**Background**

A marine research group studies live jellyfish in aquarium tanks. Nets and rigid claws tear the bells. The group needs a soft gripper on a rod that closes round one floating jellyfish, holds it for a few minutes and lets it go unharmed. The operator stands at the tank and works by eye.

**Goals**

- Take animals with bells 70 to 100 mm across.
- Resist a pull of 0.8 N (0.08 kg) on a held animal.
- Keep the mean contact pressure on the animal below 1 kPa.
- Release the animal without further action when the supply is let off.
- Let one person replace a damaged gripping member at the tank with a screwdriver, without disturbing the others.
- Let the operator see trapped air or dirt inside the gripper.

**Constraints**

- Ten grippers a year.
- Sea water at 5 to 25 °C, with a fresh-water rinse after use. No electrics and no oil in the tank.
- Drive available at the tank's edge: air or tank water through a hose of 4 mm bore, at 75 kPa held and 130 kPa for short moments.
- The laboratory clamp takes round rods of 12 to 20 mm and grips over 40 mm of length.
- When open, the gripper passes through a round hatch of 220 mm, centred on its rod.
- Mass at most 220 g, empty and in air.
- It survives a sideways knock of 50 N at its body's lower edge against the tank wall.
- The maker is a small laboratory-equipment workshop with a lathe, mills, a laser cutter, several kinds of 3D printer, a sheet-metal corner, and benches for casting, pressing and laminating rubber and textiles. Outside firms do moulding, casting, plating and glass work, and catalogue suppliers provide fittings and fasteners.

**Design reasoning**

**What the jellyfish and the tank ask for**

The animal floats, so the gripper carries no dead weight. It resists a pull of 0.8 N and must not press hard anywhere. With no electrics allowed, the drive is air or water. A finger that bends by pressure holds about 4.1 ml. Filled with air it would float up with 0.041 N, about half of the 0.086 N that the tip of a straight finger can push. I use water.

**Six fingers that hang down**

Fingers laid out flat as a star would span 78 + 2 × 152 = 382 mm, too wide for the 220 mm hatch. I hang them from a central palm: one on each short side, leaning out 6°, and two on each long side, leaning out 20°. Open, the tips stand 110 mm apart along the palm and 125 mm across it, enough to pass over a 100 mm bell.

Six fingers share the pull at 0.13 N each. Taken at the tip, 57 mm from the middle of the free length, that is 7.6 N mm. Four fingers would need 11.4 N mm each, more than this section gives at 75 kPa.

**A finger that curls instead of ballooning**

Each finger is a silicone ribbon, 2 mm thick, 10 mm wide under its clip and 13 mm below, with a nanofibre sheet on the inner face that hardly stretches. Water on the outer side lengthens the rubber there, and the finger curls inward.

The simplest cover is a flat film over a shallow channel. With a channel 6.5 × 0.5 mm, the water's section has a first moment of only 5.2 mm³ about the sheet. That gives 0.4 N mm at 75 kPa until the film balloons. I mould the membrane as an arch instead, 6.5 mm wide and 5.6 mm high inside. The first moment rises to 144.0 mm³, so the water gives 10.8 N mm at 75 kPa and 18.7 N mm at 130 kPa.

A plain rubber arch would swell sideways. A mesh with nylon threads across the finger takes the hoop load, 0.13 × 3.25 = 0.42 N/mm at 130 kPa. Along the finger the mesh has only fine elastane, so the arch can still lengthen.

There is no motor, gear or bearing. The rubber is also the return spring. I estimate that it takes 4.2 N mm for each 100° of curl, 1.28 times the 3.3 of an arch 5 mm high on a ribbon 10 mm wide throughout. With the pressure off, that spring straightens the finger.

**Moulding sixty fingers a year**

Ribbon, membrane and tip are pressed in small two-part moulds, the ribbon onto its fibre sheet and the membrane through its mesh. The ribbon is Shore 40 A and the membrane Shore 20 A, so the side that must stretch is the softer one. They are bonded with uncured silicone on rims 1.75 mm wide at the root and 3.25 mm below the clip. The tip's tongue shuts the far end of the channel.

**Fingers that come off with two screws**

Bonding the fingers to the palm would rule out a change at the tank. Each ribbon has a hollow 5 mm plug that presses into a 4.5 mm socket, and the water presses it tighter. A printed clip holds the root down with two tapping screws. It squeezes the root by 0.45 mm around the plug only. Further along, its roof stands 0.3 mm clear, so the squeeze bears near the screws and doesn't pry the clip up.

**One hollow palm feeds all six**

A solid palm with drilled passages would add about 50 g and exceed the mass limit. The palm is one hollow with 3 mm walls that feeds every socket. At ten a year, a mould for this shape isn't worth making, so it is printed in clear resin. The hollow has a 45° gable roof, and its ribs grow out of the walls, so it needs no supports inside. Resin is flushed out through the mouth and the sockets. The outer faces are then sanded smooth and clear-lacquered, except at the finger seats and under the lid. The ridge is rounded R3 and the foot of the long walls' ribs R2, where pressure bends the corners.

**A clear lid, and water by way of the rod**

The lid is 9 mm acrylic, milled, with a 3 mm gallery drilled from both ends into a central chamber. Air gathers there and leaves by the right-hand port. An O-ring of 1.5 mm cord in a groove 1.15 mm deep seals it. At 130 kPa the water lifts the lid with 674 mm² × 0.13 = 88 N, or 11 N on each of eight bolts.

The rod is 18 mm acrylic, turned and cemented into a laser-cut foot. Water could run straight through the foot, but then the cemented joint would have to hold pressure. I leave the spigot solid and take the water out at the side, through a hose loop to the lid's left port. Above that outlet about 60 mm of rod is free for the clamp.

**Bought parts**

These are M2 screws and nuts and ST2.2 tapping screws in 316 stainless steel, silicone O-rings, 4 × 7 mm silicone hose, and plastic luer and barb fittings. The fittings are plastic because of the sea water. A relief valve for water, set on a gauge to open at 80 kPa, goes into the supply at the tank's edge.

**Assembly and service**

1. Laminate the fingers, and try each at 130 kPa, held straight.
2. Cement the rod into its foot, lay the O-ring in the lid's groove, and screw the foot to the lid.
3. Slide four nuts into the palm's side slots, where a sill keeps them.
4. Put the lid on, and drive the corner screws and foot bolts.
5. Fit the ports and barbs, then the fingers and clips, then the hose.
6. Fill with the rod upright, squeeze the air out of the fingers, tip the right port up, bleed, and lock its cap.

To change a finger, take out two screws, pull the plug and press in the new one. Then bleed again.

**Check against the brief**

- **Bells of 70 to 100 mm:** met at entry, with 110 mm between the closest opposite tips. The gap narrows to 100 mm about 47 mm above the tips, so the largest bells sit low.
- **Pull of 0.8 N:** to be tested; for the largest animals when slippery I estimate about 0.83 N at 75 kPa, a thin margin. At its middle a straight finger has 10.8 N mm against 7.6, but at the clip the lever is 126 mm and asks 17, so the pull is held only once the finger has curled round the bell. At 90° of curl its spring leaves 10.8 − 0.9 × 4.2 = 7.0, and at 125°, the most in the modelled grasp, 5.5. Friction and the shorter lever of a curved finger must make up the rest. An arch 5 mm high on a ribbon 10 mm wide would leave only 5.9, for about 0.7 N; the taller one brings that to 0.7 × 7.0 / 5.9 = 0.83 N. A short push to 130 kPa would leave 14.9, but break the contact limit. The whole grasp's levers and friction must be worked out before release; if they give less than 0.8 N, the arch must be higher and the fingers wider.
- **Contact below 1 kPa:** to be tested. With 57 mm of finger free, a push spread over its last 20 mm has a lever of 47 mm: 10.8 / 47 = 0.23 N. On a finger 10 mm wide that would be 1.15 kPa, so below the clips the fingers are 13 mm wide and press 0.88 kPa. At 130 kPa they would press 1.5 kPa, a miss even when brief. The relief valve therefore opens at 80 kPa, where they press 0.94 kPa; they reach 1 kPa at about 85. If the test finds more, the fingers must be wider.
- **Release when let off:** not shown yet. At 125° I estimate that the spring pulls back with 5.3 N mm, but each 100 mm that the drain stands above the tank's water leaves 1 kPa, or about 3° of curl. The drain must end at water level; the opening and its time are to be tested.
- **Change at the tank:** met, with two screws for each finger. The others stay on, but the water that they share must be bled again.
- **Air visible:** partly met. Air shows in the lid, rod and membranes. As printed, the palm would be frosted and show less, hence its sanded and lacquered outer faces. Its inner faces stay as printed, and whether dirt shows through them has to be tried; if not, the palm needs a clear window.
- **Sea water, no electrics or oil:** met for electrics and oil, and 5 to 25 °C is mild for these materials. The fingers are dead ends, so the rinse must be squeezed in and out of them; how the printed resin and its lacquer age in sea water is to be tested.
- **Supply:** met for the hose, with a barb for 4 mm bore; the fingers' bonds at 130 kPa are to be tested.
- **Clamp:** met, with an 18 mm rod for 12 to 20, and about 60 mm free for the 40 needed.
- **Hatch:** met. The hose loop reaches furthest, about 93 mm from the rod's axis, against 110.
- **Mass:** met. The pieces' volumes add up to about 196 g of the 220 allowed, and the specification carries the same.
- **Knock of 50 N:** to be tested. At the spigot, 50 × 56 N mm on a solid 13.9 mm section gives 10.6 MPa, low for acrylic but without the notch of the sharp shoulder. The cemented joint and the rod at its outlet hole, where the lever is 81 mm, are unproven; the stresses at both must be worked out first.

Some weak spots remain. The silicone bond carries the whole hoop load, and its strength is a guess until sample strips are peeled. One pressure works all six fingers, so hand-made differences show as uneven curl. The fingers are soft enough to drift sideways. In free water, 75 kPa curls a finger past 200°, so the operator must meter the water, with a valve that is still to be chosen.

The model that follows leaves out the relief valve, which stands at the tank's edge.

design.py (build123d, millimetres) builds the pieces and their assembly, and ends with product, the parts list, where each made piece names the folder of its shop programs. Its other words: bodies: what moves as one, the first standing still; joins: how the copies of a body hold; joints: a tree, each at 0 in the pose drawn; order: each copy with the way it comes from, and how far; show: about six seconds of the product at work; stands: false if it is held, hung or bolted down; mounted: what a wall, door or bench holds; tube: a soft hose that may be pinched shut; slings: cloth or cord fast to two bodies; in_place: wound, tied or threaded where it sits; yearly: how many are made in a year; spec: the ratings, loads, sizes and flows of such a product; drives: what moves each axis; tools: tool points with their payload.

FILE: design.py
"""Soft jellyfish gripper: six water-driven silicone fingers on a hollow printed palm.

Water comes down the stem, round the hose and through the lid into the palm, and from there into each finger's channel.
The water lengthens the arched membrane, which hoop threads keep from ballooning; the nanofibre sheet on the other face doesn't stretch, and the finger curls inward.
The six fingers are alike and moulded straight: when the water is let off they spring straight, and the gripper is open.
"""

import math

from build123d import *


# Screws: M2 x 0.4, ISO 7045 and ISO 4032
SCREW_D, SCREW_CORE, SCREW_CLEAR = 2, 1.6, 2.4
HEAD_D, HEAD_H = 4, 1.6
NUT_AF, NUT_H = 4, 1.6
SHORT_SCREW, LONG_SCREW = 10, 20
TRAP_AF, TRAP_ROOF, TRAP_MOUTH, TRAP_SILL = 4.15, 4.5, 1.9, 0.8
TAP_DEPTH = 7.2
# Clip screws: ISO 7049 ST2.2, which form their own thread in the resin
TAPPING_D, TAPPING_L, TAPPING_HEAD_D, TAPPING_HEAD_H, TAPPING_POINT = 2.2, 9.5, 4.2, 1.8, 1.8
PILOT_D, PILOT_DEPTH, TAPPING_CLEAR = 1.85, 7.2, 2.6

# Palm: its origin is the middle of the flange's underside
PALM_L, PALM_W, PALM_H, PALM_EDGE = 78, 45, 34, 1
FLARE = 20
NECK_W = PALM_W - 2 * PALM_H * math.tan(math.radians(FLARE))
WALL, EAVES = 3, 1
RIDGE_R, FLOOR_R = 3, 2
PLATE_L, PLATE_W, PLATE_R = 94, 36, 3
FLANGE_T = 9
RAMP, RAMP_TOP = 6, 5.5
SEAT_X, SEAT_TOP = 15.5, 1.5
RIB_W, SCREW_RIB, PEG_RIB = 5.6, 9, 6.5
SOCKET_D, SOCKET_CHAMFER = 4.5, 0.4
GUIDE_AT, GUIDE_L, GUIDE_W, GUIDE_H, GUIDE_PLAY = 16, 8, 1.4, 0.9, 0.15
MOUTH_L, MOUTH_W = 29, 11
RIM_H, RIM_PLAY = 1.5, 0.3
ROW_Y, CORNER_X, SPARE_X, BOLT_X, FOOT_SCREW_X = 15, 44, 33.5, 11, 6

# Lid
LID_T = 9
CHAMBER_L, CHAMBER_W, CHAMBER_H, CHAMBER_R = 32, 14, 6.5, 2
GALLERY_D = 3
SEAL_L, SEAL_W, SEAL_CORD = 38, 20, 1.5  # the middle line of an O-ring 30 x 1.5
GROOVE_W, GROOVE_H = 2.1, 1.15
PORT_D, PORT_PITCH, PORT_CORE = 5, 0.8, 4.2  # M5
PORT_TAP, PORT_DRILL = 8.5, 11
PORT_CORD = 1  # the O-rings of all four ports
GLAND_D, GLAND_L, GLAND_MOUTH = 5.5, 2, 6.3  # for the O-ring 4 x 1 on a luer port's stud; the mouth is wider than the ring
GLAND_LEAD = (GLAND_MOUTH - GLAND_D) / 2

# Stem and its foot
FOOT_L, FOOT_T, FOOT_R = 30, 4, 4
STEM_D, STEM_CHAMFER = 18, 0.5
STEM_L = 90
STEM_BORE, STEM_BORE_DEPTH = 6, 68
FOOT_BORE, SPIGOT_L, CEMENT_PLAY = 14, 3.4, 0.1
SPIGOT_D = FOOT_BORE - CEMENT_PLAY
OUTLET_Z, OUTLET_TURN = 25, 180
SPOT_D, SPOT_AT = 10, 7.5
INLET_D, INLET_PITCH, INLET_CORE = 10, 1, 9  # M10 x 1
INLET_TAP, INLET_DRILL = 10, 13
OUTLET_RECESS, INLET_RECESS, RECESS_H = 7.2, 12.2, 0.8  # for the O-rings 5 x 1 and 10 x 1 under the barbs

# Luer lock fittings, ISO 80369-7
LUER_TIP_D, LUER_TAPER, LUER_CONE_L, LUER_PROUD, LUER_BORE = 4, 0.06, 7.5, 2.1, 2.4
LUER_LOCK_D, LUER_LUG_D, LUER_LUG_L, LUER_HUB_D = 7.9, 7.8, 2.5, 6.2
COLLAR_D, COLLAR_L, COLLAR_R, NECK_D, NECK_L = 10.6, 7.5, 0.5, 7.2, 2.5
STUD_L, STUD_NECK = 7, 4
LUER_TIP = NECK_L + COLLAR_L + LUER_PROUD
LUER_SEAT, LUER_TIGHT = 6.4, 0.02
WING_SPAN, WING_W, WING_T, WING_AT, WING_R, WING_HUB = 11, 3.5, 2.6, 5.9, 0.6, 5.2
CAP_D, CAP_T, CAP_AT = 11.5, 3.6, 4.6

# Hose 4 x 7 and its barbs
HOSE_D, HOSE_BORE = 7, 4
BARB_D, BARB_L, BARB_CONE, HOSE_GAP = 4.8, 6, 3.5, 2.3
TAIL_L, TAIL_NECK, TAIL_BARBS, TAIL_BORE = 14, 2.8, 3, 2.5
OUTLET_HEX, OUTLET_HEX_H, OUTLET_STUD = 8, 4, 4.5
INLET_HEX, INLET_HEX_H, INLET_STUD = 14, 5, 8
HOSE_WAY = [(-80, -2, 18), (-88, -5, 39), (-89, -1, 62), (-76, 0, 85), (-57, -2, 86), (-46, -5, 73), (-39, -4, 54)]

# Finger: X along it from the root, Y across, Z out through the membrane
FINGER_L, FINGER_W = 152, 10
PAD_W, PAD_FROM, PAD_TAPER = 13, 27, 3  # below its clip the finger is wider, to press more softly
RIBBON_T = 2  # Shore 40 A: the ribbon helps the membrane's arch, the main spring that opens the finger
MEMBRANE_T = 0.75  # Shore 20 A, with the hoop mesh in it
ARCH_H, ARCH_FROM, ARCH_TO, ARCH_FOOT_R = 5.6, 26, 149, 0.75
ARCH_END, ARCH_LIP_R = 3, 0.5  # the wall of its round ends, and the edge of its hollow
# Hoop mesh: clear nylon monofilament 0.1 at a pitch of 1 runs across the finger; along it there is only fine elastane, which stretches freely
MESH_T, MESH_MARGIN = 0.25, 0.4
PRESSURE, PEAK_PRESSURE = 0.075, 0.08  # N/mm2; at the peak the relief valve at the tank's edge opens
FIBRE_T, FIBRE_FROM = 0.3, 13
CHANNEL_W, CHANNEL_H, CHANNEL_FROM = 6.5, 0.5, 6.5
# A hollow plug under the root is squeezed by a sixth of its wall in the palm's socket, and the water presses it tighter
FEED_AT, FEED_D, PLUG_D, PLUG_L, PLUG_CHAMFER = 9.5, 2, 5, 3.5, 0.5
TIP_L, TONGUE_L, TONGUE_HOLLOW = 2, 4, 1
PIP_R, PIP_AT, PIP_PITCH, PIP_PLAY = 0.7, 1.6, 3.2, 0.05  # two round pips locate the tip while its bond cures
RIBBON_L = FINGER_L - TIP_L
ARCH_R = CHANNEL_W / 2
ARCH_Z = RIBBON_T + ARCH_H - ARCH_R
PIVOT_AT, PIVOT_INSIDE = 94, 5  # the middle of the free length
FULL_BEND, FULL_CURL = 15, 200
GRASP = {"left": 125, "front left": 90, "front right": 60, "right": 70, "rear right": 110, "rear left": 70}
PAYLOAD = 0.08  # kg: the pull of 0.8 N that the grasp resists

# Finger clip, in the finger's coordinates
CLIP_FROM, CLIP_L, CLIP_W, CLIP_R = 5.5, 20, 22, 1.5
EAR_FROM, EAR_TOP, CROWN_TOP = 1.2, 3.2, 4.4
CROWN_W, CROWN_BASE = 11.6, 13.6
SQUEEZE, TUNNEL_PLAY, TUNNEL_LEAD, HEAD_PLAY = 0.45, 0.3, 0.4, 0.2
SQUEEZE_RAMP, POST_ROOT_R = 2.5, 0.35
RELIEF_FLARE, RELIEF_RISE = 3, 0.25
CLIP_SCREW_AT, PEG_AT, EAR_Y = 8, 23, 8.5
PEG_D, PEG_L, PEG_PLAY, PEG_CHAMFER, POST_D = 2, 4, 0.4, 0.3, 4.2
TROUGH_W, TROUGH_H = 3, 0.4

PALM_HEIGHT = RAMP_TOP + FINGER_L * math.cos(math.radians(RAMP))
LID_Z = FLANGE_T
FOOT_Z = LID_Z + LID_T
STEM_Z = FOOT_Z + FOOT_T
GALLERY_Z = LID_Z + LID_T / 2
BASE = (Align.CENTER, Align.CENTER, Align.MIN)
HUNG = (Align.CENTER, Align.CENTER, Align.MAX)
ALONG = (Align.MIN, Align.CENTER, Align.MIN)


def seat(x, y, z, lean, turn):
    """Where a finger's root lies on the palm: X down the wall, Z out of it."""
    return Rot(Z=turn) * Pos(x, y, z) * Rot(X=-lean) * Plane((0, 0, 0), x_dir=(0, 0, -1), z_dir=(0, -1, 0)).location


def long_seat(x, turn):
    return seat(x, -NECK_W / 2 - SEAT_TOP * math.sin(math.radians(FLARE)), -SEAT_TOP * math.cos(math.radians(FLARE)), FLARE, turn)


def short_seat(turn):
    return seat(0, -PALM_L / 2, -RAMP_TOP, RAMP, turn)


SEATS = {"left": short_seat(-90), "front left": long_seat(-SEAT_X, 0), "front right": long_seat(SEAT_X, 0),
         "right": short_seat(90), "rear right": long_seat(-SEAT_X, 180), "rear left": long_seat(SEAT_X, 180)}
STEM = Pos(0, 0, STEM_Z) * Rot(Z=OUTLET_TURN)
OUTLET = Pos(SPOT_AT, 0, OUTLET_Z) * Rot(Y=90)
INLET = Pos(0, 0, STEM_Z + STEM_L)
LUER_PORTS = [Pos(side * PLATE_L / 2, 0, GALLERY_Z) * Rot(Y=side * 90) for side in (-1, 1)]
LUER_MOUTH = Pos(0, 0, LUER_TIP - LUER_SEAT)


def four(x):
    """Two holes in each of the two rows along the plates' long edges."""
    return [(i * x, j * ROW_Y) for j in (-1, 1) for i in (-1, 1)]


def on_seats(along, height=0):
    """The two places under the ears of each clip."""
    return [place * Pos(along, side * EAR_Y, height) for place in SEATS.values() for side in (-1, 1)]


def cone(d):
    """The height of a 118 degree drill point."""
    return d / 2 / math.tan(math.radians(59))


def drilled(d, depth, tap_d=0, tap_depth=0):
    """The solid of a drilled hole that goes down from z = 0, with its thread and the drill's point."""
    mouth = [(tap_d / 2, 0), (tap_d / 2, -tap_depth), (d / 2, -tap_depth)] if tap_d else [(d / 2, 0)]
    with BuildPart(mode=Mode.PRIVATE) as hole:
        with BuildSketch(Plane.XZ):
            Polygon((0, 0), *mouth, (d / 2, -depth), (0, -depth - cone(d)), align=None)
        revolve(axis=Axis.Z)
    return hole.part


def palm_hollow():
    """The room that feeds all six fingers. Its roof is a gable and its ribs grow out of the walls, so that it prints without supports."""
    flare = math.radians(FLARE)
    eaves, floor = (NECK_W / 2 - WALL / math.cos(flare) + depth * math.tan(flare) for depth in (EAVES, PALM_H - WALL))
    top, foot = CLIP_SCREW_AT - RIB_W / 2, PALM_H / math.cos(flare)
    with BuildPart(mode=Mode.PRIVATE) as rib:
        with BuildSketch(Plane.XZ):
            Polygon((top, 0), (top, -SCREW_RIB), (top + RIB_W, -SCREW_RIB), (PEG_AT, -PEG_RIB), (foot, -PEG_RIB), (foot, 0), align=None)
        extrude(amount=RIB_W / 2, both=True)
    with BuildPart(mode=Mode.PRIVATE) as hollow:
        with BuildSketch(Plane.YZ):
            Polygon((0, eaves - EAVES), (-eaves, -EAVES), (-floor, WALL - PALM_H), (floor, WALL - PALM_H), (eaves, -EAVES), align=None)
        extrude(amount=PALM_L / 2 - WALL, both=True)
        # The ribs keep the clips' holes out of the water; those of the short walls run on into the corners
        with Locations(*on_seats(0), *[SEATS[name] * Pos(0, side * (EAR_Y + RIB_W), 0) for name in ("left", "right") for side in (-1, 1)]):
            add(rib.part, mode=Mode.SUBTRACT)
        # The corners that the water bends at each grasp are round: the foot of the long walls' ribs, and the ridge
        fillet([e for e in hollow.edges().group_by(Axis.Z)[0] if abs(e.center().X) < SEAT_X + EAR_Y + RIB_W], FLOOR_R)
        fillet(hollow.edges().group_by(Axis.Z)[-1], RIDGE_R)
    return hollow.part


def nut_trap():
    """The nut slides in along +Y. With its bolt out, it drops behind the sill and stays."""
    with BuildPart(mode=Mode.PRIVATE) as trap:
        with BuildSketch(Plane.XY.offset(TRAP_ROOF)):
            RegularPolygon(TRAP_AF / 2, 6, major_radius=False, rotation=90)
        extrude(amount=-TRAP_MOUTH - TRAP_SILL)
        with Locations((0, 0, TRAP_ROOF)):
            Box(TRAP_AF, PLATE_W / 2 - ROW_Y, TRAP_MOUTH, align=(Align.CENTER, Align.MAX, Align.MAX))
    return trap.part


def make_palm():
    hollow, trap = palm_hollow(), nut_trap()
    ramp_out = (PALM_H - RAMP_TOP) * math.tan(math.radians(RAMP))
    with BuildPart() as palm:
        # Flared body, with a ramp for the finger on each short wall
        with BuildSketch(Plane.YZ):
            Polygon((-NECK_W / 2, 0), (-PALM_W / 2, -PALM_H), (PALM_W / 2, -PALM_H), (NECK_W / 2, 0), align=None)
        extrude(amount=PALM_L / 2, both=True)
        fillet([e for e in palm.edges() if e.center().Z < -1], PALM_EDGE)
        with BuildSketch(Plane.XZ) as ramps:
            Polygon((-PALM_L / 2, -RAMP_TOP), (-PALM_L / 2 - ramp_out, -PALM_H), (PALM_L / 2 + ramp_out, -PALM_H), (PALM_L / 2, -RAMP_TOP), align=None)
            fillet(ramps.vertices().group_by(Axis.Y)[0], PALM_EDGE)
        extrude(amount=CLIP_W / 2, both=True)
        # Flange with its screw holes and nut traps; the rim round the mouth locates the lid
        with BuildSketch():
            RectangleRounded(PLATE_L, PLATE_W, PLATE_R)
            with Locations(*four(CORNER_X), *four(SPARE_X), *four(BOLT_X)):
                Circle(SCREW_CLEAR / 2, mode=Mode.SUBTRACT)
        extrude(amount=FLANGE_T)
        with Locations([Pos(x, y) * Rot(Z=180 if y > 0 else 0) for x, y in four(BOLT_X)]):
            add(trap, mode=Mode.SUBTRACT)
        with BuildSketch(Plane.XY.offset(FLANGE_T)):
            SlotOverall(CHAMBER_L - 2 * RIM_PLAY, CHAMBER_W - 2 * RIM_PLAY)
        extrude(amount=RIM_H)
        chamfer(palm.edges().group_by(Axis.Z)[-1], RIM_PLAY)
        add(hollow, mode=Mode.SUBTRACT)
        with BuildSketch(Plane.XY.offset(-EAVES)):
            SlotOverall(MOUTH_L, MOUTH_W)
        extrude(amount=EAVES + FLANGE_T + RIM_H, mode=Mode.SUBTRACT)
        # Holes for the clips' screws and pegs
        with Locations(on_seats(CLIP_SCREW_AT)):
            Cylinder(PILOT_D / 2, PILOT_DEPTH, align=HUNG, mode=Mode.SUBTRACT)
        with Locations(on_seats(PEG_AT)):
            Cylinder((PEG_D + PEG_PLAY) / 2, PEG_L + PEG_PLAY, align=HUNG, mode=Mode.SUBTRACT)
        # A socket takes each finger's plug, and two guides set the finger in line
        with Locations([place * Pos(FEED_AT, 0, 0) for place in SEATS.values()]):
            Cylinder(SOCKET_D / 2, 2 * WALL, align=HUNG, mode=Mode.SUBTRACT)
            Cone(SOCKET_D / 2, SOCKET_D / 2 + SOCKET_CHAMFER, SOCKET_CHAMFER, align=HUNG, mode=Mode.SUBTRACT)
        with BuildSketch(*[Plane(place * Pos(GUIDE_AT, 0, 0) * Plane.YZ.location) for place in SEATS.values()]):
            with Locations([(side * (FINGER_W / 2 + GUIDE_PLAY + GUIDE_W / 2), GUIDE_H / 2) for side in (-1, 1)]):
                Trapezoid(GUIDE_W, GUIDE_H, 70)
        extrude(amount=GUIDE_L / 2, both=True)
    return palm.part


def make_lid():
    port, gland = drilled(PORT_CORE, PORT_DRILL, PORT_D, PORT_TAP), drilled(GLAND_D, GLAND_L)
    with BuildPart() as lid:
        with BuildSketch():
            RectangleRounded(PLATE_L, PLATE_W, PLATE_R)
            with Locations(*four(CORNER_X), *four(SPARE_X), *four(BOLT_X)):
                Circle(SCREW_CLEAR / 2, mode=Mode.SUBTRACT)
            with Locations(four(FOOT_SCREW_X)):
                Circle(SCREW_CORE / 2, mode=Mode.SUBTRACT)
        extrude(amount=LID_T)
        with Locations([(x, y, LID_T) for x, y in four(FOOT_SCREW_X)]):
            Cylinder(SCREW_D / 2, TAP_DEPTH, align=HUNG, mode=Mode.SUBTRACT)
        # Chamber: air gathers here and leaves by the bleed port
        with BuildSketch():
            SlotOverall(CHAMBER_L, CHAMBER_W)
        extrude(amount=CHAMBER_H, mode=Mode.SUBTRACT)
        fillet(lid.edges().filter_by_position(Axis.Z, CHAMBER_H - 0.01, CHAMBER_H + 0.01), CHAMBER_R)
        with BuildSketch():
            SlotOverall(SEAL_L + GROOVE_W, SEAL_W + GROOVE_W)
            SlotOverall(SEAL_L - GROOVE_W, SEAL_W - GROOVE_W, mode=Mode.SUBTRACT)
        extrude(amount=GROOVE_H, mode=Mode.SUBTRACT)
        # Gallery, with a tapped port at each end
        with BuildSketch(Plane.YZ):
            with Locations((0, LID_T / 2)):
                Circle(GALLERY_D / 2)
        extrude(amount=PLATE_L / 2, both=True, mode=Mode.SUBTRACT)
        with Locations([Pos(0, 0, -LID_Z) * place for place in LUER_PORTS]):
            add(port, mode=Mode.SUBTRACT)
            add(gland, mode=Mode.SUBTRACT)
            Cone(GLAND_D / 2, GLAND_MOUTH / 2, GLAND_LEAD, align=HUNG, mode=Mode.SUBTRACT)
    return lid.part


def make_foot():
    with BuildPart() as foot:
        with BuildSketch():
            RectangleRounded(FOOT_L, PLATE_W, FOOT_R)
            Circle(FOOT_BORE / 2, mode=Mode.SUBTRACT)
            with Locations(*four(BOLT_X), *four(FOOT_SCREW_X)):
                Circle(SCREW_CLEAR / 2, mode=Mode.SUBTRACT)
        extrude(amount=FOOT_T)
    return foot.part


def make_stem():
    inlet = drilled(INLET_CORE, INLET_DRILL, INLET_D, INLET_TAP)
    bore = drilled(STEM_BORE, STEM_BORE_DEPTH)
    with BuildPart() as stem:
        Cylinder(STEM_D / 2, STEM_L, align=BASE)
        Cylinder(SPIGOT_D / 2, SPIGOT_L, align=HUNG)
        rims = stem.edges().filter_by(GeomType.CIRCLE).sort_by(Axis.Z)
        chamfer([rims[0], rims[-1]], STEM_CHAMFER)
        with Locations((0, 0, STEM_L)):
            add(inlet, mode=Mode.SUBTRACT)
            add(bore, mode=Mode.SUBTRACT)
            Cylinder(INLET_RECESS / 2, RECESS_H, align=HUNG, mode=Mode.SUBTRACT)
        # Outlet to the hose, on a spot face
        with Locations(OUTLET):
            Cylinder(SPOT_D / 2, STEM_D / 2, align=BASE, mode=Mode.SUBTRACT)
            Cylinder(OUTLET_RECESS / 2, RECESS_H, align=HUNG, mode=Mode.SUBTRACT)
            Cylinder(PORT_D / 2, SPOT_AT, align=HUNG, mode=Mode.SUBTRACT)
    return stem.part


def make_clip():
    roof, relief = RIBBON_T + MEMBRANE_T - SQUEEZE, RIBBON_T + MEMBRANE_T + TUNNEL_PLAY
    tunnel, end = FINGER_W / 2 + TUNNEL_PLAY, CLIP_FROM + CLIP_L
    screws = [(CLIP_SCREW_AT, side * EAR_Y) for side in (-1, 1)]
    pegs = [(PEG_AT, side * EAR_Y) for side in (-1, 1)]
    with BuildPart() as clip:
        with BuildSketch(Plane.XY.offset(EAR_FROM)):
            with Locations((CLIP_FROM + CLIP_L / 2, 0)):
                RectangleRounded(CLIP_L, CLIP_W, CLIP_R)
        extrude(amount=EAR_TOP - EAR_FROM)
        with BuildSketch(Plane.YZ.offset(CLIP_FROM)):
            Polygon((-CROWN_BASE / 2, EAR_TOP), (CROWN_BASE / 2, EAR_TOP), (CROWN_W / 2, CROWN_TOP), (-CROWN_W / 2, CROWN_TOP), align=None)
        extrude(amount=CLIP_L)
        fillet(clip.edges().group_by(Axis.Z)[-1].filter_by(Axis.X), CLIP_R)
        # The tunnel squeezes the rims of the finger's root and keeps its plug in the socket
        with BuildSketch(Plane.YZ.offset(CLIP_FROM)):
            Polygon((-tunnel - TUNNEL_LEAD, EAR_FROM), (tunnel + TUNNEL_LEAD, EAR_FROM), (tunnel, roof), (-tunnel, roof), align=None)
        extrude(amount=CLIP_L, mode=Mode.SUBTRACT)
        # Past the plug the roof rises clear of the finger, so that the squeeze bears between the screws and doesn't pry the clip up
        with BuildSketch(Plane.XZ):
            Polygon((FEED_AT, roof), (end, roof), (end, relief), (FEED_AT + SQUEEZE_RAMP, relief), align=None)
        extrude(amount=tunnel, both=True, mode=Mode.SUBTRACT)
        # A relief keeps the channel open, and flares toward the membrane's arch
        with BuildSketch():
            with Locations((CHANNEL_FROM + CLIP_L, 0)):
                SlotOverall(2 * CLIP_L, CHANNEL_W)
        extrude(amount=relief, mode=Mode.SUBTRACT)
        with BuildSketch(Plane.XZ):
            Polygon((end - RELIEF_FLARE, relief), (end, relief), (end, relief + RELIEF_RISE), align=None)
        extrude(amount=CHANNEL_W / 2, both=True, mode=Mode.SUBTRACT)
        # Four posts set the squeeze; two pegs keep the clip in line
        with Locations(*screws, *pegs):
            Cylinder(POST_D / 2, EAR_FROM, align=BASE)
        fillet(clip.edges(Select.LAST).filter_by(GeomType.CIRCLE).group_by(Axis.Z)[-1], POST_ROOT_R)
        with Locations(pegs):
            Cylinder(PEG_D / 2, PEG_L, align=HUNG)
        chamfer(clip.edges().group_by(Axis.Z)[0], PEG_CHAMFER)
        with BuildSketch(Plane.XY.offset(EAR_TOP)):
            with Locations([((CLIP_SCREW_AT + HEAD_D + PEG_AT) / 2, y) for _, y in pegs]):
                SlotCenterToCenter(PEG_AT - CLIP_SCREW_AT - HEAD_D, TROUGH_W)
        extrude(amount=-TROUGH_H, mode=Mode.SUBTRACT)
        with Locations(screws):
            Cylinder(TAPPING_CLEAR / 2, EAR_TOP, align=BASE, mode=Mode.SUBTRACT)
        with Locations([(x, y, EAR_TOP) for x, y in screws]):
            Cylinder(TAPPING_HEAD_D / 2 + HEAD_PLAY, CROWN_TOP, align=BASE, mode=Mode.SUBTRACT)
    return clip.part


def finger_plan(start, end, margin=0):
    """The finger's outline: narrow at the root, for its clip, and wider below."""
    root, pad = FINGER_W / 2 - margin, PAD_W / 2 - margin
    half = [(start, root), (PAD_FROM, root), (PAD_FROM + PAD_TAPER, pad), (end, pad)]
    return [(x, -y) for x, y in half] + half[::-1]


def make_finger_ribbon():
    with BuildPart() as ribbon:
        with BuildSketch():
            Polygon(*finger_plan(0, RIBBON_L), align=None)
        extrude(amount=RIBBON_T)
        # Bed of the nanofibre sheet
        with Locations((FIBRE_FROM, 0, 0)):
            Box(RIBBON_L, PAD_W, FIBRE_T, align=ALONG, mode=Mode.SUBTRACT)
        # Channel, from its round head to the open end
        with BuildSketch(Plane.XY.offset(RIBBON_T)):
            with Locations((CHANNEL_FROM + RIBBON_L / 2, 0)):
                SlotOverall(RIBBON_L, CHANNEL_W)
        extrude(amount=-CHANNEL_H, mode=Mode.SUBTRACT)
        # Plug, with the feed hole through it
        with Locations((FEED_AT, 0, 0)):
            Cylinder(PLUG_D / 2, PLUG_L, align=HUNG)
        chamfer(ribbon.edges().group_by(Axis.Z)[0], PLUG_CHAMFER)
        with Locations((FEED_AT, 0, RIBBON_T)):
            Hole(FEED_D / 2)
        # Seats of the tip's pips
        with Locations((RIBBON_L - PIP_AT, 0, RIBBON_T - CHANNEL_H)), GridLocations(0, PIP_PITCH, 1, 2):
            Sphere(PIP_R + PIP_PLAY, mode=Mode.SUBTRACT)
    return ribbon.part


def arch(radius, start, end):
    """A ridge that stands on the level of the ribbon's rims, round on top and at both ends."""
    middle = Plane(Pos((start + end) / 2, 0, ARCH_Z))
    with BuildPart(mode=Mode.PRIVATE) as ridge:
        with BuildSketch(middle) as half:
            SlotOverall(end - start, 2 * radius)
            split(bisect_by=Plane.XZ, keep=Keep.BOTTOM)
        revolve(half.sketch, Axis(middle.origin, middle.x_dir), 180)
        with BuildSketch(middle) as legs:
            SlotOverall(end - start, 2 * radius)
        extrude(legs.sketch, RIBBON_T - ARCH_Z)
    return ridge.part


def arched_skin(margin, wall, end_wall, foot_r):
    """A flange on the ribbon's rims, with the arch's hollow under a wall of the same thickness."""
    start, end = ARCH_FROM + ARCH_END, ARCH_TO - ARCH_END
    outside, hollow = arch(ARCH_R + wall, start - end_wall, end + end_wall), arch(ARCH_R, start, end)
    with BuildPart() as skin:
        with BuildSketch(Plane.XY.offset(RIBBON_T)):
            Polygon(*finger_plan(margin, FINGER_L - margin, margin), align=None)
        extrude(amount=wall)
        add(outside)
        fillet(skin.faces().filter_by(Plane.XY).sort_by(Axis.Z)[-1].inner_wires()[0].edges(), foot_r)
        add(hollow, mode=Mode.SUBTRACT)
        fillet(skin.faces().sort_by(Axis.Z)[0].inner_wires()[0].edges(), ARCH_LIP_R)
    return skin.part


def make_hoop_mesh():
    """It lines the whole membrane, which is pressed through it. Its threads are anchored in the bond on the rims, and end short of the edge, so that no water creeps out along them."""
    return arched_skin(MESH_MARGIN, MESH_T, MESH_T, ARCH_LIP_R - MESH_T)


def make_finger_membrane():
    """It laps the ribbon's rims, its root and the whole tip. The channel leads the water into the arch, under its thick end."""
    skin, mesh = arched_skin(0, MEMBRANE_T, ARCH_END, ARCH_FOOT_R), make_hoop_mesh()
    with BuildPart() as membrane:
        add(skin)
        add(mesh, mode=Mode.SUBTRACT)
    return membrane.part


def make_nanofibre_sheet():
    with BuildPart() as sheet:
        with BuildSketch():
            Polygon(*finger_plan(FIBRE_FROM, RIBBON_L), align=None)
        extrude(amount=FIBRE_T)
    return sheet.part


def make_finger_tip():
    """Shuts the channel's far end. Its tongue fills the channel flush with the rims, so that the membrane laps it by 5."""
    with BuildPart() as tip:
        Box(TIP_L, PAD_W, RIBBON_T, align=ALONG)
        with BuildSketch(Plane.XY.offset(RIBBON_T)):
            Rectangle(TONGUE_L, CHANNEL_W, align=(Align.MAX, Align.CENTER))
            with Locations((-TONGUE_L, 0)):
                Ellipse(TONGUE_HOLLOW, CHANNEL_W / 2 - CHANNEL_H, mode=Mode.SUBTRACT)
        extrude(amount=-CHANNEL_H)
        with Locations((-PIP_AT, 0, RIBBON_T - CHANNEL_H)), GridLocations(0, PIP_PITCH, 1, 2):
            Sphere(PIP_R, arc_size2=0, align=HUNG)
    return tip.part


def make_o_ring():
    with BuildPart() as ring:
        with BuildSketch(mode=Mode.PRIVATE) as way:
            SlotOverall(SEAL_L, SEAL_W)
        with BuildSketch(Plane.YZ):
            with Locations((SEAL_W / 2, 0)):
                Circle(SEAL_CORD / 2)
        sweep(path=way.sketch.wire())
    return ring.part


def make_port_ring(bore):
    with BuildPart() as ring:
        Torus((bore + PORT_CORD) / 2, PORT_CORD / 2)
    return ring.part


def pan_screw(d, length, head_d, head_h, point_l, point_d):
    """A pan head screw with a cross recess."""
    with BuildPart() as screw:
        with BuildSketch(Plane.XZ) as half:
            Polygon((0, -length), (point_d / 2, -length), (d / 2, point_l - length), (d / 2, 0), (head_d / 2, 0), (head_d / 2, head_h), (0, head_h), align=None)
            fillet(half.vertices().group_by(Axis.Y)[-1].sort_by(Axis.X)[-1], 0.55 * head_h)
        revolve(axis=Axis.Z)
        with Locations((0, 0, head_h)):
            for turn in (0, 90):
                Box(head_d / 2, d / 4, head_h / 2, rotation=(0, 0, turn), align=HUNG, mode=Mode.SUBTRACT)
    return screw.part


def make_screw(length):
    return pan_screw(SCREW_D, length, HEAD_D, HEAD_H, (SCREW_D - SCREW_CORE) / 2, SCREW_CORE)


def make_clip_screw():
    return pan_screw(TAPPING_D, TAPPING_L, TAPPING_HEAD_D, TAPPING_HEAD_H, TAPPING_POINT, 0.4)


def make_nut():
    """ISO 4032 M2."""
    with BuildPart() as nut:
        with BuildSketch():
            RegularPolygon(NUT_AF / 2, 6, major_radius=False)
            Circle(SCREW_D / 2, mode=Mode.SUBTRACT)
        extrude(amount=NUT_H)
    return nut.part


def female_luer_outline(shoulder):
    """From the floor of the 6% socket, round its mouth and lugs, up the hub to z = shoulder."""
    floor, mouth = LUER_SEAT + 0.5, (LUER_TIP_D + LUER_TAPER * LUER_SEAT - LUER_TIGHT) / 2
    return [(mouth - LUER_TAPER * floor / 2, floor), (mouth, 0), (LUER_LUG_D / 2, 0), (LUER_LUG_D / 2, LUER_LUG_L), (LUER_HUB_D / 2, LUER_LUG_L), (LUER_HUB_D / 2, shoulder)]


def make_luer_port():
    """Male luer lock on an M5 stud, whose neck carries the O-ring."""
    floor, rim, bore = LUER_TIP - LUER_CONE_L, NECK_L + COLLAR_L, LUER_BORE / 2
    with BuildPart() as port:
        with BuildSketch(Plane.XZ) as half:
            Polygon((bore, -STUD_L), (PORT_D / 2, -STUD_L), (PORT_D / 2, -GLAND_L), (STUD_NECK / 2, -GLAND_L), (STUD_NECK / 2, 0),
                    (NECK_D / 2, 0), (NECK_D / 2, NECK_L), (COLLAR_D / 2, NECK_L), (COLLAR_D / 2, rim), (LUER_LOCK_D / 2, rim),
                    (LUER_LOCK_D / 2, floor), ((LUER_TIP_D + LUER_TAPER * LUER_CONE_L) / 2, floor), (LUER_TIP_D / 2, LUER_TIP), (bore, LUER_TIP), align=None)
            fillet(half.vertices().group_by(Axis.X)[-1], COLLAR_R)
        revolve(axis=Axis.Z)
    return port.part


def make_luer_adapter():
    """Female luer with two wings, to a hose tail."""
    hub, shank = WING_AT + WING_T, HOSE_BORE / 2
    end = hub + HOSE_GAP + BARB_L
    tail = [(WING_HUB / 2, hub), (WING_HUB / 2, end - BARB_L), (shank, end - BARB_L), (shank, end - BARB_CONE), (BARB_D / 2, end - BARB_CONE), (shank - 0.2, end), (LUER_BORE / 2, end)]
    with BuildPart() as adapter:
        with BuildSketch(Plane.XY.offset(WING_AT)):
            RectangleRounded(WING_SPAN, WING_W, 1)
            Circle(WING_HUB / 2, mode=Mode.SUBTRACT)
        extrude(amount=WING_T)
        fillet([e for e in adapter.edges().filter_by(Plane.XY) if e.center().X ** 2 > LUER_HUB_D**2 / 2], WING_R)
        with BuildSketch(Plane.XZ):
            Polygon(*female_luer_outline(hub), *tail, (LUER_BORE / 2, LUER_SEAT + 0.5), align=None)
        revolve(axis=Axis.Z)
    return adapter.part


def make_luer_cap():
    """Female luer cap: it shuts the bleed port."""
    with BuildPart() as cap:
        with BuildSketch(Plane.XZ):
            Polygon(*female_luer_outline(CAP_AT), (CAP_D / 2, CAP_AT), (CAP_D / 2, CAP_AT + CAP_T), (0, CAP_AT + CAP_T), (0, LUER_SEAT + 0.5), align=None)
        revolve(axis=Axis.Z)
        fillet(cap.edges().filter_by(GeomType.CIRCLE).group_by(SortBy.RADIUS)[-1], 1)
    return cap.part


def make_hose_barb(thread, pitch, length, hexagon, height):
    """Straight hose barb fitting: thread with its run-out, hexagon, neck and three barbs."""
    step = (TAIL_L - TAIL_NECK) / TAIL_BARBS
    with BuildPart() as barb:
        with BuildSketch():
            RegularPolygon(hexagon / 2, 6, major_radius=False)
        extrude(amount=height)
        Cylinder(thread / 2 - 0.65 * pitch, pitch, align=HUNG)
        with Locations((0, 0, -pitch)):
            Cylinder(thread / 2, length - pitch, align=HUNG)
        chamfer(barb.edges().group_by(Axis.Z)[0], 0.6 * pitch)
        Cylinder(HOSE_BORE / 2, height + TAIL_NECK, align=BASE)
        with Locations([(0, 0, height + TAIL_NECK + k * step) for k in range(TAIL_BARBS)]):
            Cone(BARB_D / 2, HOSE_BORE / 2 - 0.1, step, align=BASE)
        Cylinder(TAIL_BORE / 2, 2 * (height + TAIL_L), mode=Mode.SUBTRACT)
    return barb.part


def make_hose():
    """From the adapter on the lid up and over to the stem's outlet, in the palm's coordinates."""
    first = Plane(LUER_PORTS[0] * LUER_MOUTH * Pos(0, 0, WING_AT + WING_T + HOSE_GAP))
    last = Plane(STEM * OUTLET * Pos(0, 0, OUTLET_HEX_H))
    with BuildPart() as hose:
        with BuildLine() as way:
            start = Line(first.origin, first.offset(BARB_L - 1).origin)
            loop = Spline(start @ 1, *HOSE_WAY, last.offset(TAIL_L - 1).origin, tangents=(first.z_dir, -last.z_dir), tangent_scalars=(1, 1))
            Line(loop @ 1, last.origin)
        with BuildSketch(first):
            Circle(HOSE_D / 2)
            Circle(HOSE_BORE / 2, mode=Mode.SUBTRACT)
        sweep(path=way.wire())
    return hose.part

PALM = Pos(0, 0, PALM_HEIGHT)
ROOTS = {name: PALM * place for name, place in SEATS.items()}

if __name__ == "__main__":
    short_screw, long_screw, nut = make_screw(SHORT_SCREW), make_screw(LONG_SCREW), make_nut()
    clip, clip_screw, luer_port = make_clip(), make_clip_screw(), make_luer_port()
    ribbon, membrane, sheet, mesh, tip = make_finger_ribbon(), make_finger_membrane(), make_nanofibre_sheet(), make_hoop_mesh(), make_finger_tip()
    assembly = Compound(children=[
        PALM * make_palm(),  # Palm-1
        PALM * Pos(0, 0, LID_Z + GROOVE_H / 2) * make_o_ring(),  # O-ring-1
        PALM * Pos(0, 0, LID_Z) * make_lid(),  # Lid-1
        PALM * Pos(0, 0, FOOT_Z) * make_foot(),  # Stem foot-1
        PALM * STEM * make_stem(),  # Stem-1
        *[PALM * Pos(x, y, 0) * Rot(X=180) * long_screw for x, y in four(CORNER_X)],  # Corner screw
        *[PALM * Pos(x, y, STEM_Z) * long_screw for x, y in four(BOLT_X)],  # Foot bolt
        *[PALM * Pos(x, y, STEM_Z) * short_screw for x, y in four(FOOT_SCREW_X)],  # Foot screw
        *[PALM * Pos(x, y, FOOT_Z) * nut for x, y in four(CORNER_X)],  # Nut
        *[PALM * Pos(x, y, TRAP_ROOF - NUT_H) * Rot(Z=90) * nut for x, y in four(BOLT_X)],  # Nut
        *[PALM * place * luer_port for place in LUER_PORTS],  # Luer port
        PALM * LUER_PORTS[0] * LUER_MOUTH * make_luer_adapter(),  # Luer adapter-1
        PALM * LUER_PORTS[1] * LUER_MOUTH * make_luer_cap(),  # Luer cap-1
        PALM * STEM * OUTLET * make_hose_barb(PORT_D, PORT_PITCH, OUTLET_STUD, OUTLET_HEX, OUTLET_HEX_H),  # Outlet barb-1
        PALM * INLET * make_hose_barb(INLET_D, INLET_PITCH, INLET_STUD, INLET_HEX, INLET_HEX_H),  # Inlet barb-1
        *[PALM * place * Pos(0, 0, -(GLAND_L + GLAND_LEAD) / 2) * make_port_ring(STUD_NECK) for place in LUER_PORTS],  # Luer port O-ring
        PALM * STEM * OUTLET * Pos(0, 0, -RECESS_H / 2) * make_port_ring(PORT_D),  # Outlet O-ring-1
        PALM * INLET * Pos(0, 0, -RECESS_H / 2) * make_port_ring(INLET_D),  # Inlet O-ring-1
        PALM * make_hose(),  # Hose-1
        *[place * clip for place in ROOTS.values()],  # Clip
        *[PALM * place * clip_screw for place in on_seats(CLIP_SCREW_AT, EAR_TOP)],  # Clip screw
        *[place * ribbon for place in ROOTS.values()],  # Finger ribbon
        *[place * membrane for place in ROOTS.values()],  # Finger membrane
        *[place * sheet for place in ROOTS.values()],  # Nanofibre sheet
        *[place * mesh for place in ROOTS.values()],  # Hoop mesh
        *[place * Pos(RIBBON_L, 0, 0) * tip for place in ROOTS.values()],  # Finger tip
    ])


def xyz(vector):
    return [round(value, 3) for value in vector]


def number(name):
    return list(SEATS).index(name) + 1


def layers(name):
    """The copies that make one finger."""
    return [f"{piece}-{number(name)}" for piece in ("Finger ribbon", "Finger membrane", "Nanofibre sheet", "Hoop mesh", "Finger tip")]


def on_finger(name, along, height=0):
    return xyz((ROOTS[name] * Pos(along, 0, height)).position)


def finger_joints(name):
    """Joint "bend" is the turn of the finger's shank at the palm's edge, "curl" that of its tip; both count from the palm, and from straight."""
    root = Plane(SEATS[name])
    edge = (-PALM_H - root.origin.Z) / root.x_dir.Z
    hinge = {"type": "hinge", "on": "palm", "axis": xyz(root.y_dir), "flexes": layers(name)[0]}
    return [{"name": f"{name} bend", "moves": f"{name} finger", "at": on_finger(name, edge), "range": [0, FULL_BEND], **hinge},
            {"name": f"{name} curl", "moves": f"{name} tip", "at": on_finger(name, PIVOT_AT, -PIVOT_INSIDE), "range": [0, FULL_CURL], **hinge}]


def water_moment(pressure):
    """N m about the nanofibre sheet: the water's thrust on the section of channel and arch. The mesh takes the hoop load."""
    floor, shoulder = (z - FIBRE_T / 2 for z in (RIBBON_T - CHANNEL_H, ARCH_Z))
    between_legs = CHANNEL_W * (shoulder**2 - floor**2) / 2
    under_crown = math.pi * ARCH_R**2 / 2 * shoulder + 2 * ARCH_R**3 / 3
    return round(pressure * (between_legs + under_crown) / 1000, 4)


def finger_drives(name):
    """The finger is its own actuator, with the same moment all along. The speeds are estimates."""
    strip, *_, end = layers(name)
    moments = {"rated": water_moment(PRESSURE), "peak": water_moment(PEAK_PRESSURE)}
    return [{"joint": f"{name} bend", "by": ["Palm-1", strip], "speed": 30, **moments},
            {"joint": f"{name} curl", "by": [strip, end], "with": f"{name} bend", "speed": 90, **moments}]


def finger_steps(name):
    """Each finger is laminated straight, in a slot as wide as itself; the membrane comes with its mesh moulded in."""
    strip, skin, sheet, mesh, end = layers(name)
    out = xyz(Plane(ROOTS[name]).z_dir)
    return [{"group": f"{name} membrane", "steps": [{"put": [mesh]}, {"put": [skin], "in_place": "poured"}]},
            {"group": f"{name} finger", "steps": [{"put": [sheet]}, {"put": [strip], "in_place": "poured"},
                                                  {"put": [end], "from": out, "travel": 10}, {"put": [f"@{name} membrane"], "from": out, "travel": 10}]}]


def mounting_steps(name):
    k, out = number(name), xyz(Plane(ROOTS[name]).z_dir)
    return [{"put": [f"@{name} finger"], "from": out, "travel": 30}, {"put": [f"Clip-{k}"], "from": out, "travel": 20},
            {"put": copies("Clip screw", 2 * k - 1, 2 * k), "from": out, "travel": 20}]


def copies(piece, first, last):
    return [f"{piece}-{k}" for k in range(first, last + 1)]


def stud(d, pitch, neck, length):
    return [{"male": True, "d": d, "pitch": pitch, "from": [0, 0, -neck], "to": [0, 0, -length]}]


def grasp(share):
    """All six fingers hang on one pressure, and move together."""
    return {f"{name} {joint}": share * curl * ratio for name, curl in GRASP.items() for joint, ratio in (("bend", FULL_BEND / FULL_CURL), ("curl", 1))}


UP, DOWN = [0, 0, 1], [0, 0, -1]
SUPPLY = xyz((PALM * INLET * Pos(0, 0, INLET_HEX_H + TAIL_L - 1)).position)

product = {
    "name": "Soft jellyfish gripper",
    "yearly": 10,
    "pieces": {
        "Palm": {"folder": "palm", "material": "resin", "finish": "#8a70a8 clear plastic"},  # sanded and clear-lacquered outside, except at the finger seats and under the lid
        "Lid": {"folder": "lid", "material": "acrylic", "finish": "#786ea4 clear plastic"},
        "Stem": {"folder": "stem", "material": "acrylic", "finish": "clear"},
        "Stem foot": {"folder": "stem_foot", "material": "acrylic", "finish": "clear"},
        "Clip": {"folder": "clip", "material": "resin", "finish": "#b4b2dc plastic"},
        "Finger ribbon": {"folder": "finger_ribbon", "material": "silicone", "finish": "#8ccbe2 rubber"},
        "Finger membrane": {"folder": "finger_membrane", "material": "silicone", "finish": "clear silicone"},
        "Nanofibre sheet": {"folder": "nanofibre_sheet", "material": "fabric", "finish": "#c8e4f0 fabric"},  # spun nylon 6 and polyurethane
        "Hoop mesh": {"folder": "hoop_mesh", "material": "fabric", "finish": "clear"},  # one-way stretch net of nylon and elastane, primed for silicone
        "Finger tip": {"folder": "finger_tip", "material": "silicone", "finish": "#8ccbe2 rubber"},
        "O-ring": {"bought": "O-ring 30 x 1.5, silicone 50 Shore A", "material": "silicone", "finish": "#e8dde4 rubber", "grams": 0.2},
        "Corner screw": {"bought": f"ISO7045 M2x{LONG_SCREW}", "material": "stainless steel 316", "finish": "stainless steel"},
        "Foot bolt": {"bought": f"ISO7045 M2x{LONG_SCREW}", "material": "stainless steel 316", "finish": "stainless steel"},
        "Foot screw": {"bought": f"ISO7045 M2x{SHORT_SCREW}", "material": "stainless steel 316", "finish": "stainless steel"},
        "Clip screw": {"bought": f"TAPPING {TAPPING_D}x{TAPPING_L}", "material": "stainless steel 316", "finish": "stainless steel"},
        "Nut": {"bought": "ISO4032 M2", "material": "stainless steel 316", "finish": "stainless steel"},
        # The fittings are plastic, for the sea water. Their studs grip 0.7 to 1 diameter of acrylic, and break before that thread strips.
        "Luer port": {"bought": "male luer lock to M5, polypropylene", "material": "PP", "finish": "#cfd0dc plastic", "grams": 0.6, "threads": stud(PORT_D, PORT_PITCH, GLAND_L, STUD_L)},
        "Luer adapter": {"bought": "female luer to barb for 4 mm hose, nylon", "material": "PA6", "finish": "white plastic", "grams": 0.4},
        "Luer cap": {"bought": "female luer cap, nylon", "material": "PA6", "finish": "white plastic", "grams": 0.5},
        "Outlet barb": {"bought": "hose barb fitting M5, hose 4 mm, straight, nylon", "material": "PA6", "finish": "white plastic", "grams": 0.5,
                        "threads": stud(PORT_D, PORT_PITCH, PORT_PITCH, OUTLET_STUD)},
        "Inlet barb": {"bought": "hose barb fitting M10x1, hose 4 mm, straight, nylon", "material": "PA6", "finish": "white plastic", "grams": 1.7,
                       "threads": stud(INLET_D, INLET_PITCH, INLET_PITCH, INLET_STUD)},
        **{name: {"bought": f"O-ring {bore} x {PORT_CORD}, silicone 50 Shore A", "material": "silicone", "finish": "#e8dde4 rubber", "grams": 0.02}
           for name, bore in (("Luer port O-ring", STUD_NECK), ("Outlet O-ring", PORT_D), ("Inlet O-ring", INLET_D))},
        "Hose": {"bought": "silicone hose 4 x 7", "material": "silicone", "finish": "#eeecee rubber", "tube": HOSE_D, "grams": 5},
    },
    "bodies": {"palm": ["Palm-1"], **{f"{name} finger": layers(name)[:-1] for name in SEATS}, **{f"{name} tip": layers(name)[-1:] for name in SEATS}},
    # The stem is solvent-cemented; membrane, ribbon and tip are bonded to each other with uncured silicone, through the open mesh; each ribbon's plug is pressed into its socket.
    "joins": [["Stem-1", "Stem foot-1", "glue"], ["Hose-1", "Luer adapter-1", "press"], ["Hose-1", "Outlet barb-1", "press"],
              ["Luer adapter-1", "Luer port-1", "press"], ["Luer cap-1", "Luer port-2", "press"],
              *[join for strip, skin, sheet, mesh, end in map(layers, SEATS)
                for join in ([strip, sheet, "overmould"], [skin, mesh, "overmould"], [skin, strip, "glue"], [end, strip, "glue"], [skin, end, "glue"], [strip, "Palm-1", "press"])]],
    "joints": [joint for name in SEATS for joint in finger_joints(name)],
    "slings": [[web, "palm", f"{name} tip"] for name in SEATS for web in layers(name)[1:-1]],
    # The water fed sets how far the fingers curl, and letting it off opens them.
    "drives": [drive for name in SEATS for drive in finger_drives(name)],
    "tools": [{"on": layers(name)[-1], "at": on_finger(name, RIBBON_L + TIP_L / 2), "payload_kg": PAYLOAD / len(SEATS)} for name in SEATS],
    "order": [
        *[step for name in SEATS for step in finger_steps(name)],
        {"group": "stem", "steps": [{"put": ["Stem foot-1"]}, {"put": ["Stem-1"], "from": UP, "travel": 10}]},
        {"group": "top", "steps": [
            {"put": ["Lid-1"]},
            {"put": ["O-ring-1"], "from": DOWN, "travel": 10},
            {"put": ["@stem"], "from": UP, "travel": 10},
            {"put": copies("Foot screw", 1, 4), "from": UP, "travel": 20}]},
        *[{"group": f"port {k}", "steps": [{"put": [f"Luer port-{k}"]}, {"put": [f"Luer port O-ring-{k}"], "in_place": "opened"}]} for k in (1, 2)],  # stretched over the stud
        {"put": ["Palm-1"]},
        {"put": copies("Nut", 5, 6), "from": [0, -1, 0], "travel": 10},
        {"put": copies("Nut", 7, 8), "from": [0, 1, 0], "travel": 10},
        {"put": ["@top"], "from": UP, "travel": 20},
        {"put": copies("Corner screw", 1, 4), "from": DOWN, "travel": 60},
        {"put": copies("Nut", 1, 4), "from": UP, "travel": 10},
        {"put": copies("Foot bolt", 1, 4), "from": UP, "travel": 30},
        {"put": ["@port 1"], "from": [-1, 0, 0], "travel": 15},
        {"put": ["@port 2"], "from": [1, 0, 0], "travel": 15},
        {"put": ["Luer adapter-1"], "from": [-1, 0, 0], "travel": 15},
        *[{"put": [copy], "from": xyz(Plane(STEM * OUTLET).z_dir), "travel": 20} for copy in ("Outlet O-ring-1", "Outlet barb-1")],
        *[{"put": [copy], "from": UP, "travel": 15} for copy in ("Inlet O-ring-1", "Inlet barb-1")],
        *[step for name in SEATS for step in mounting_steps(name)],
        {"put": ["Hose-1"], "in_place": "threaded"},  # bent into its loop and pushed over both barbs
        {"put": ["Luer cap-1"], "from": [1, 0, 0], "travel": 15},
    ],
    "show": [{"move": grasp(share), "seconds": seconds} for share, seconds in ((1, 1.5), (1, 3), (0, 1.5))],
    "stands": False,
    "mounted": ["Stem-1"],  # in a laboratory clamp
    "spec": {
        "grams": 196,
        # The working pressure, and a knock against the tank's wall
        "loads": [{"in": "Palm-1", "bar": round(10 * PRESSURE, 2)}, {"on": "Palm-1", "newtons": 50, "way": [0, 1, 0], "at": [0, -PALM_W / 2, PALM_HEIGHT - PALM_H]}],
        "flows": [{"of": "water", "bar": round(10 * PRESSURE, 2), "in": SUPPLY, "out": on_finger(name, RIBBON_L - 2 * TONGUE_L, RIBBON_T - CHANNEL_H / 2), "bore": 0.4} for name in SEATS],
    },
}
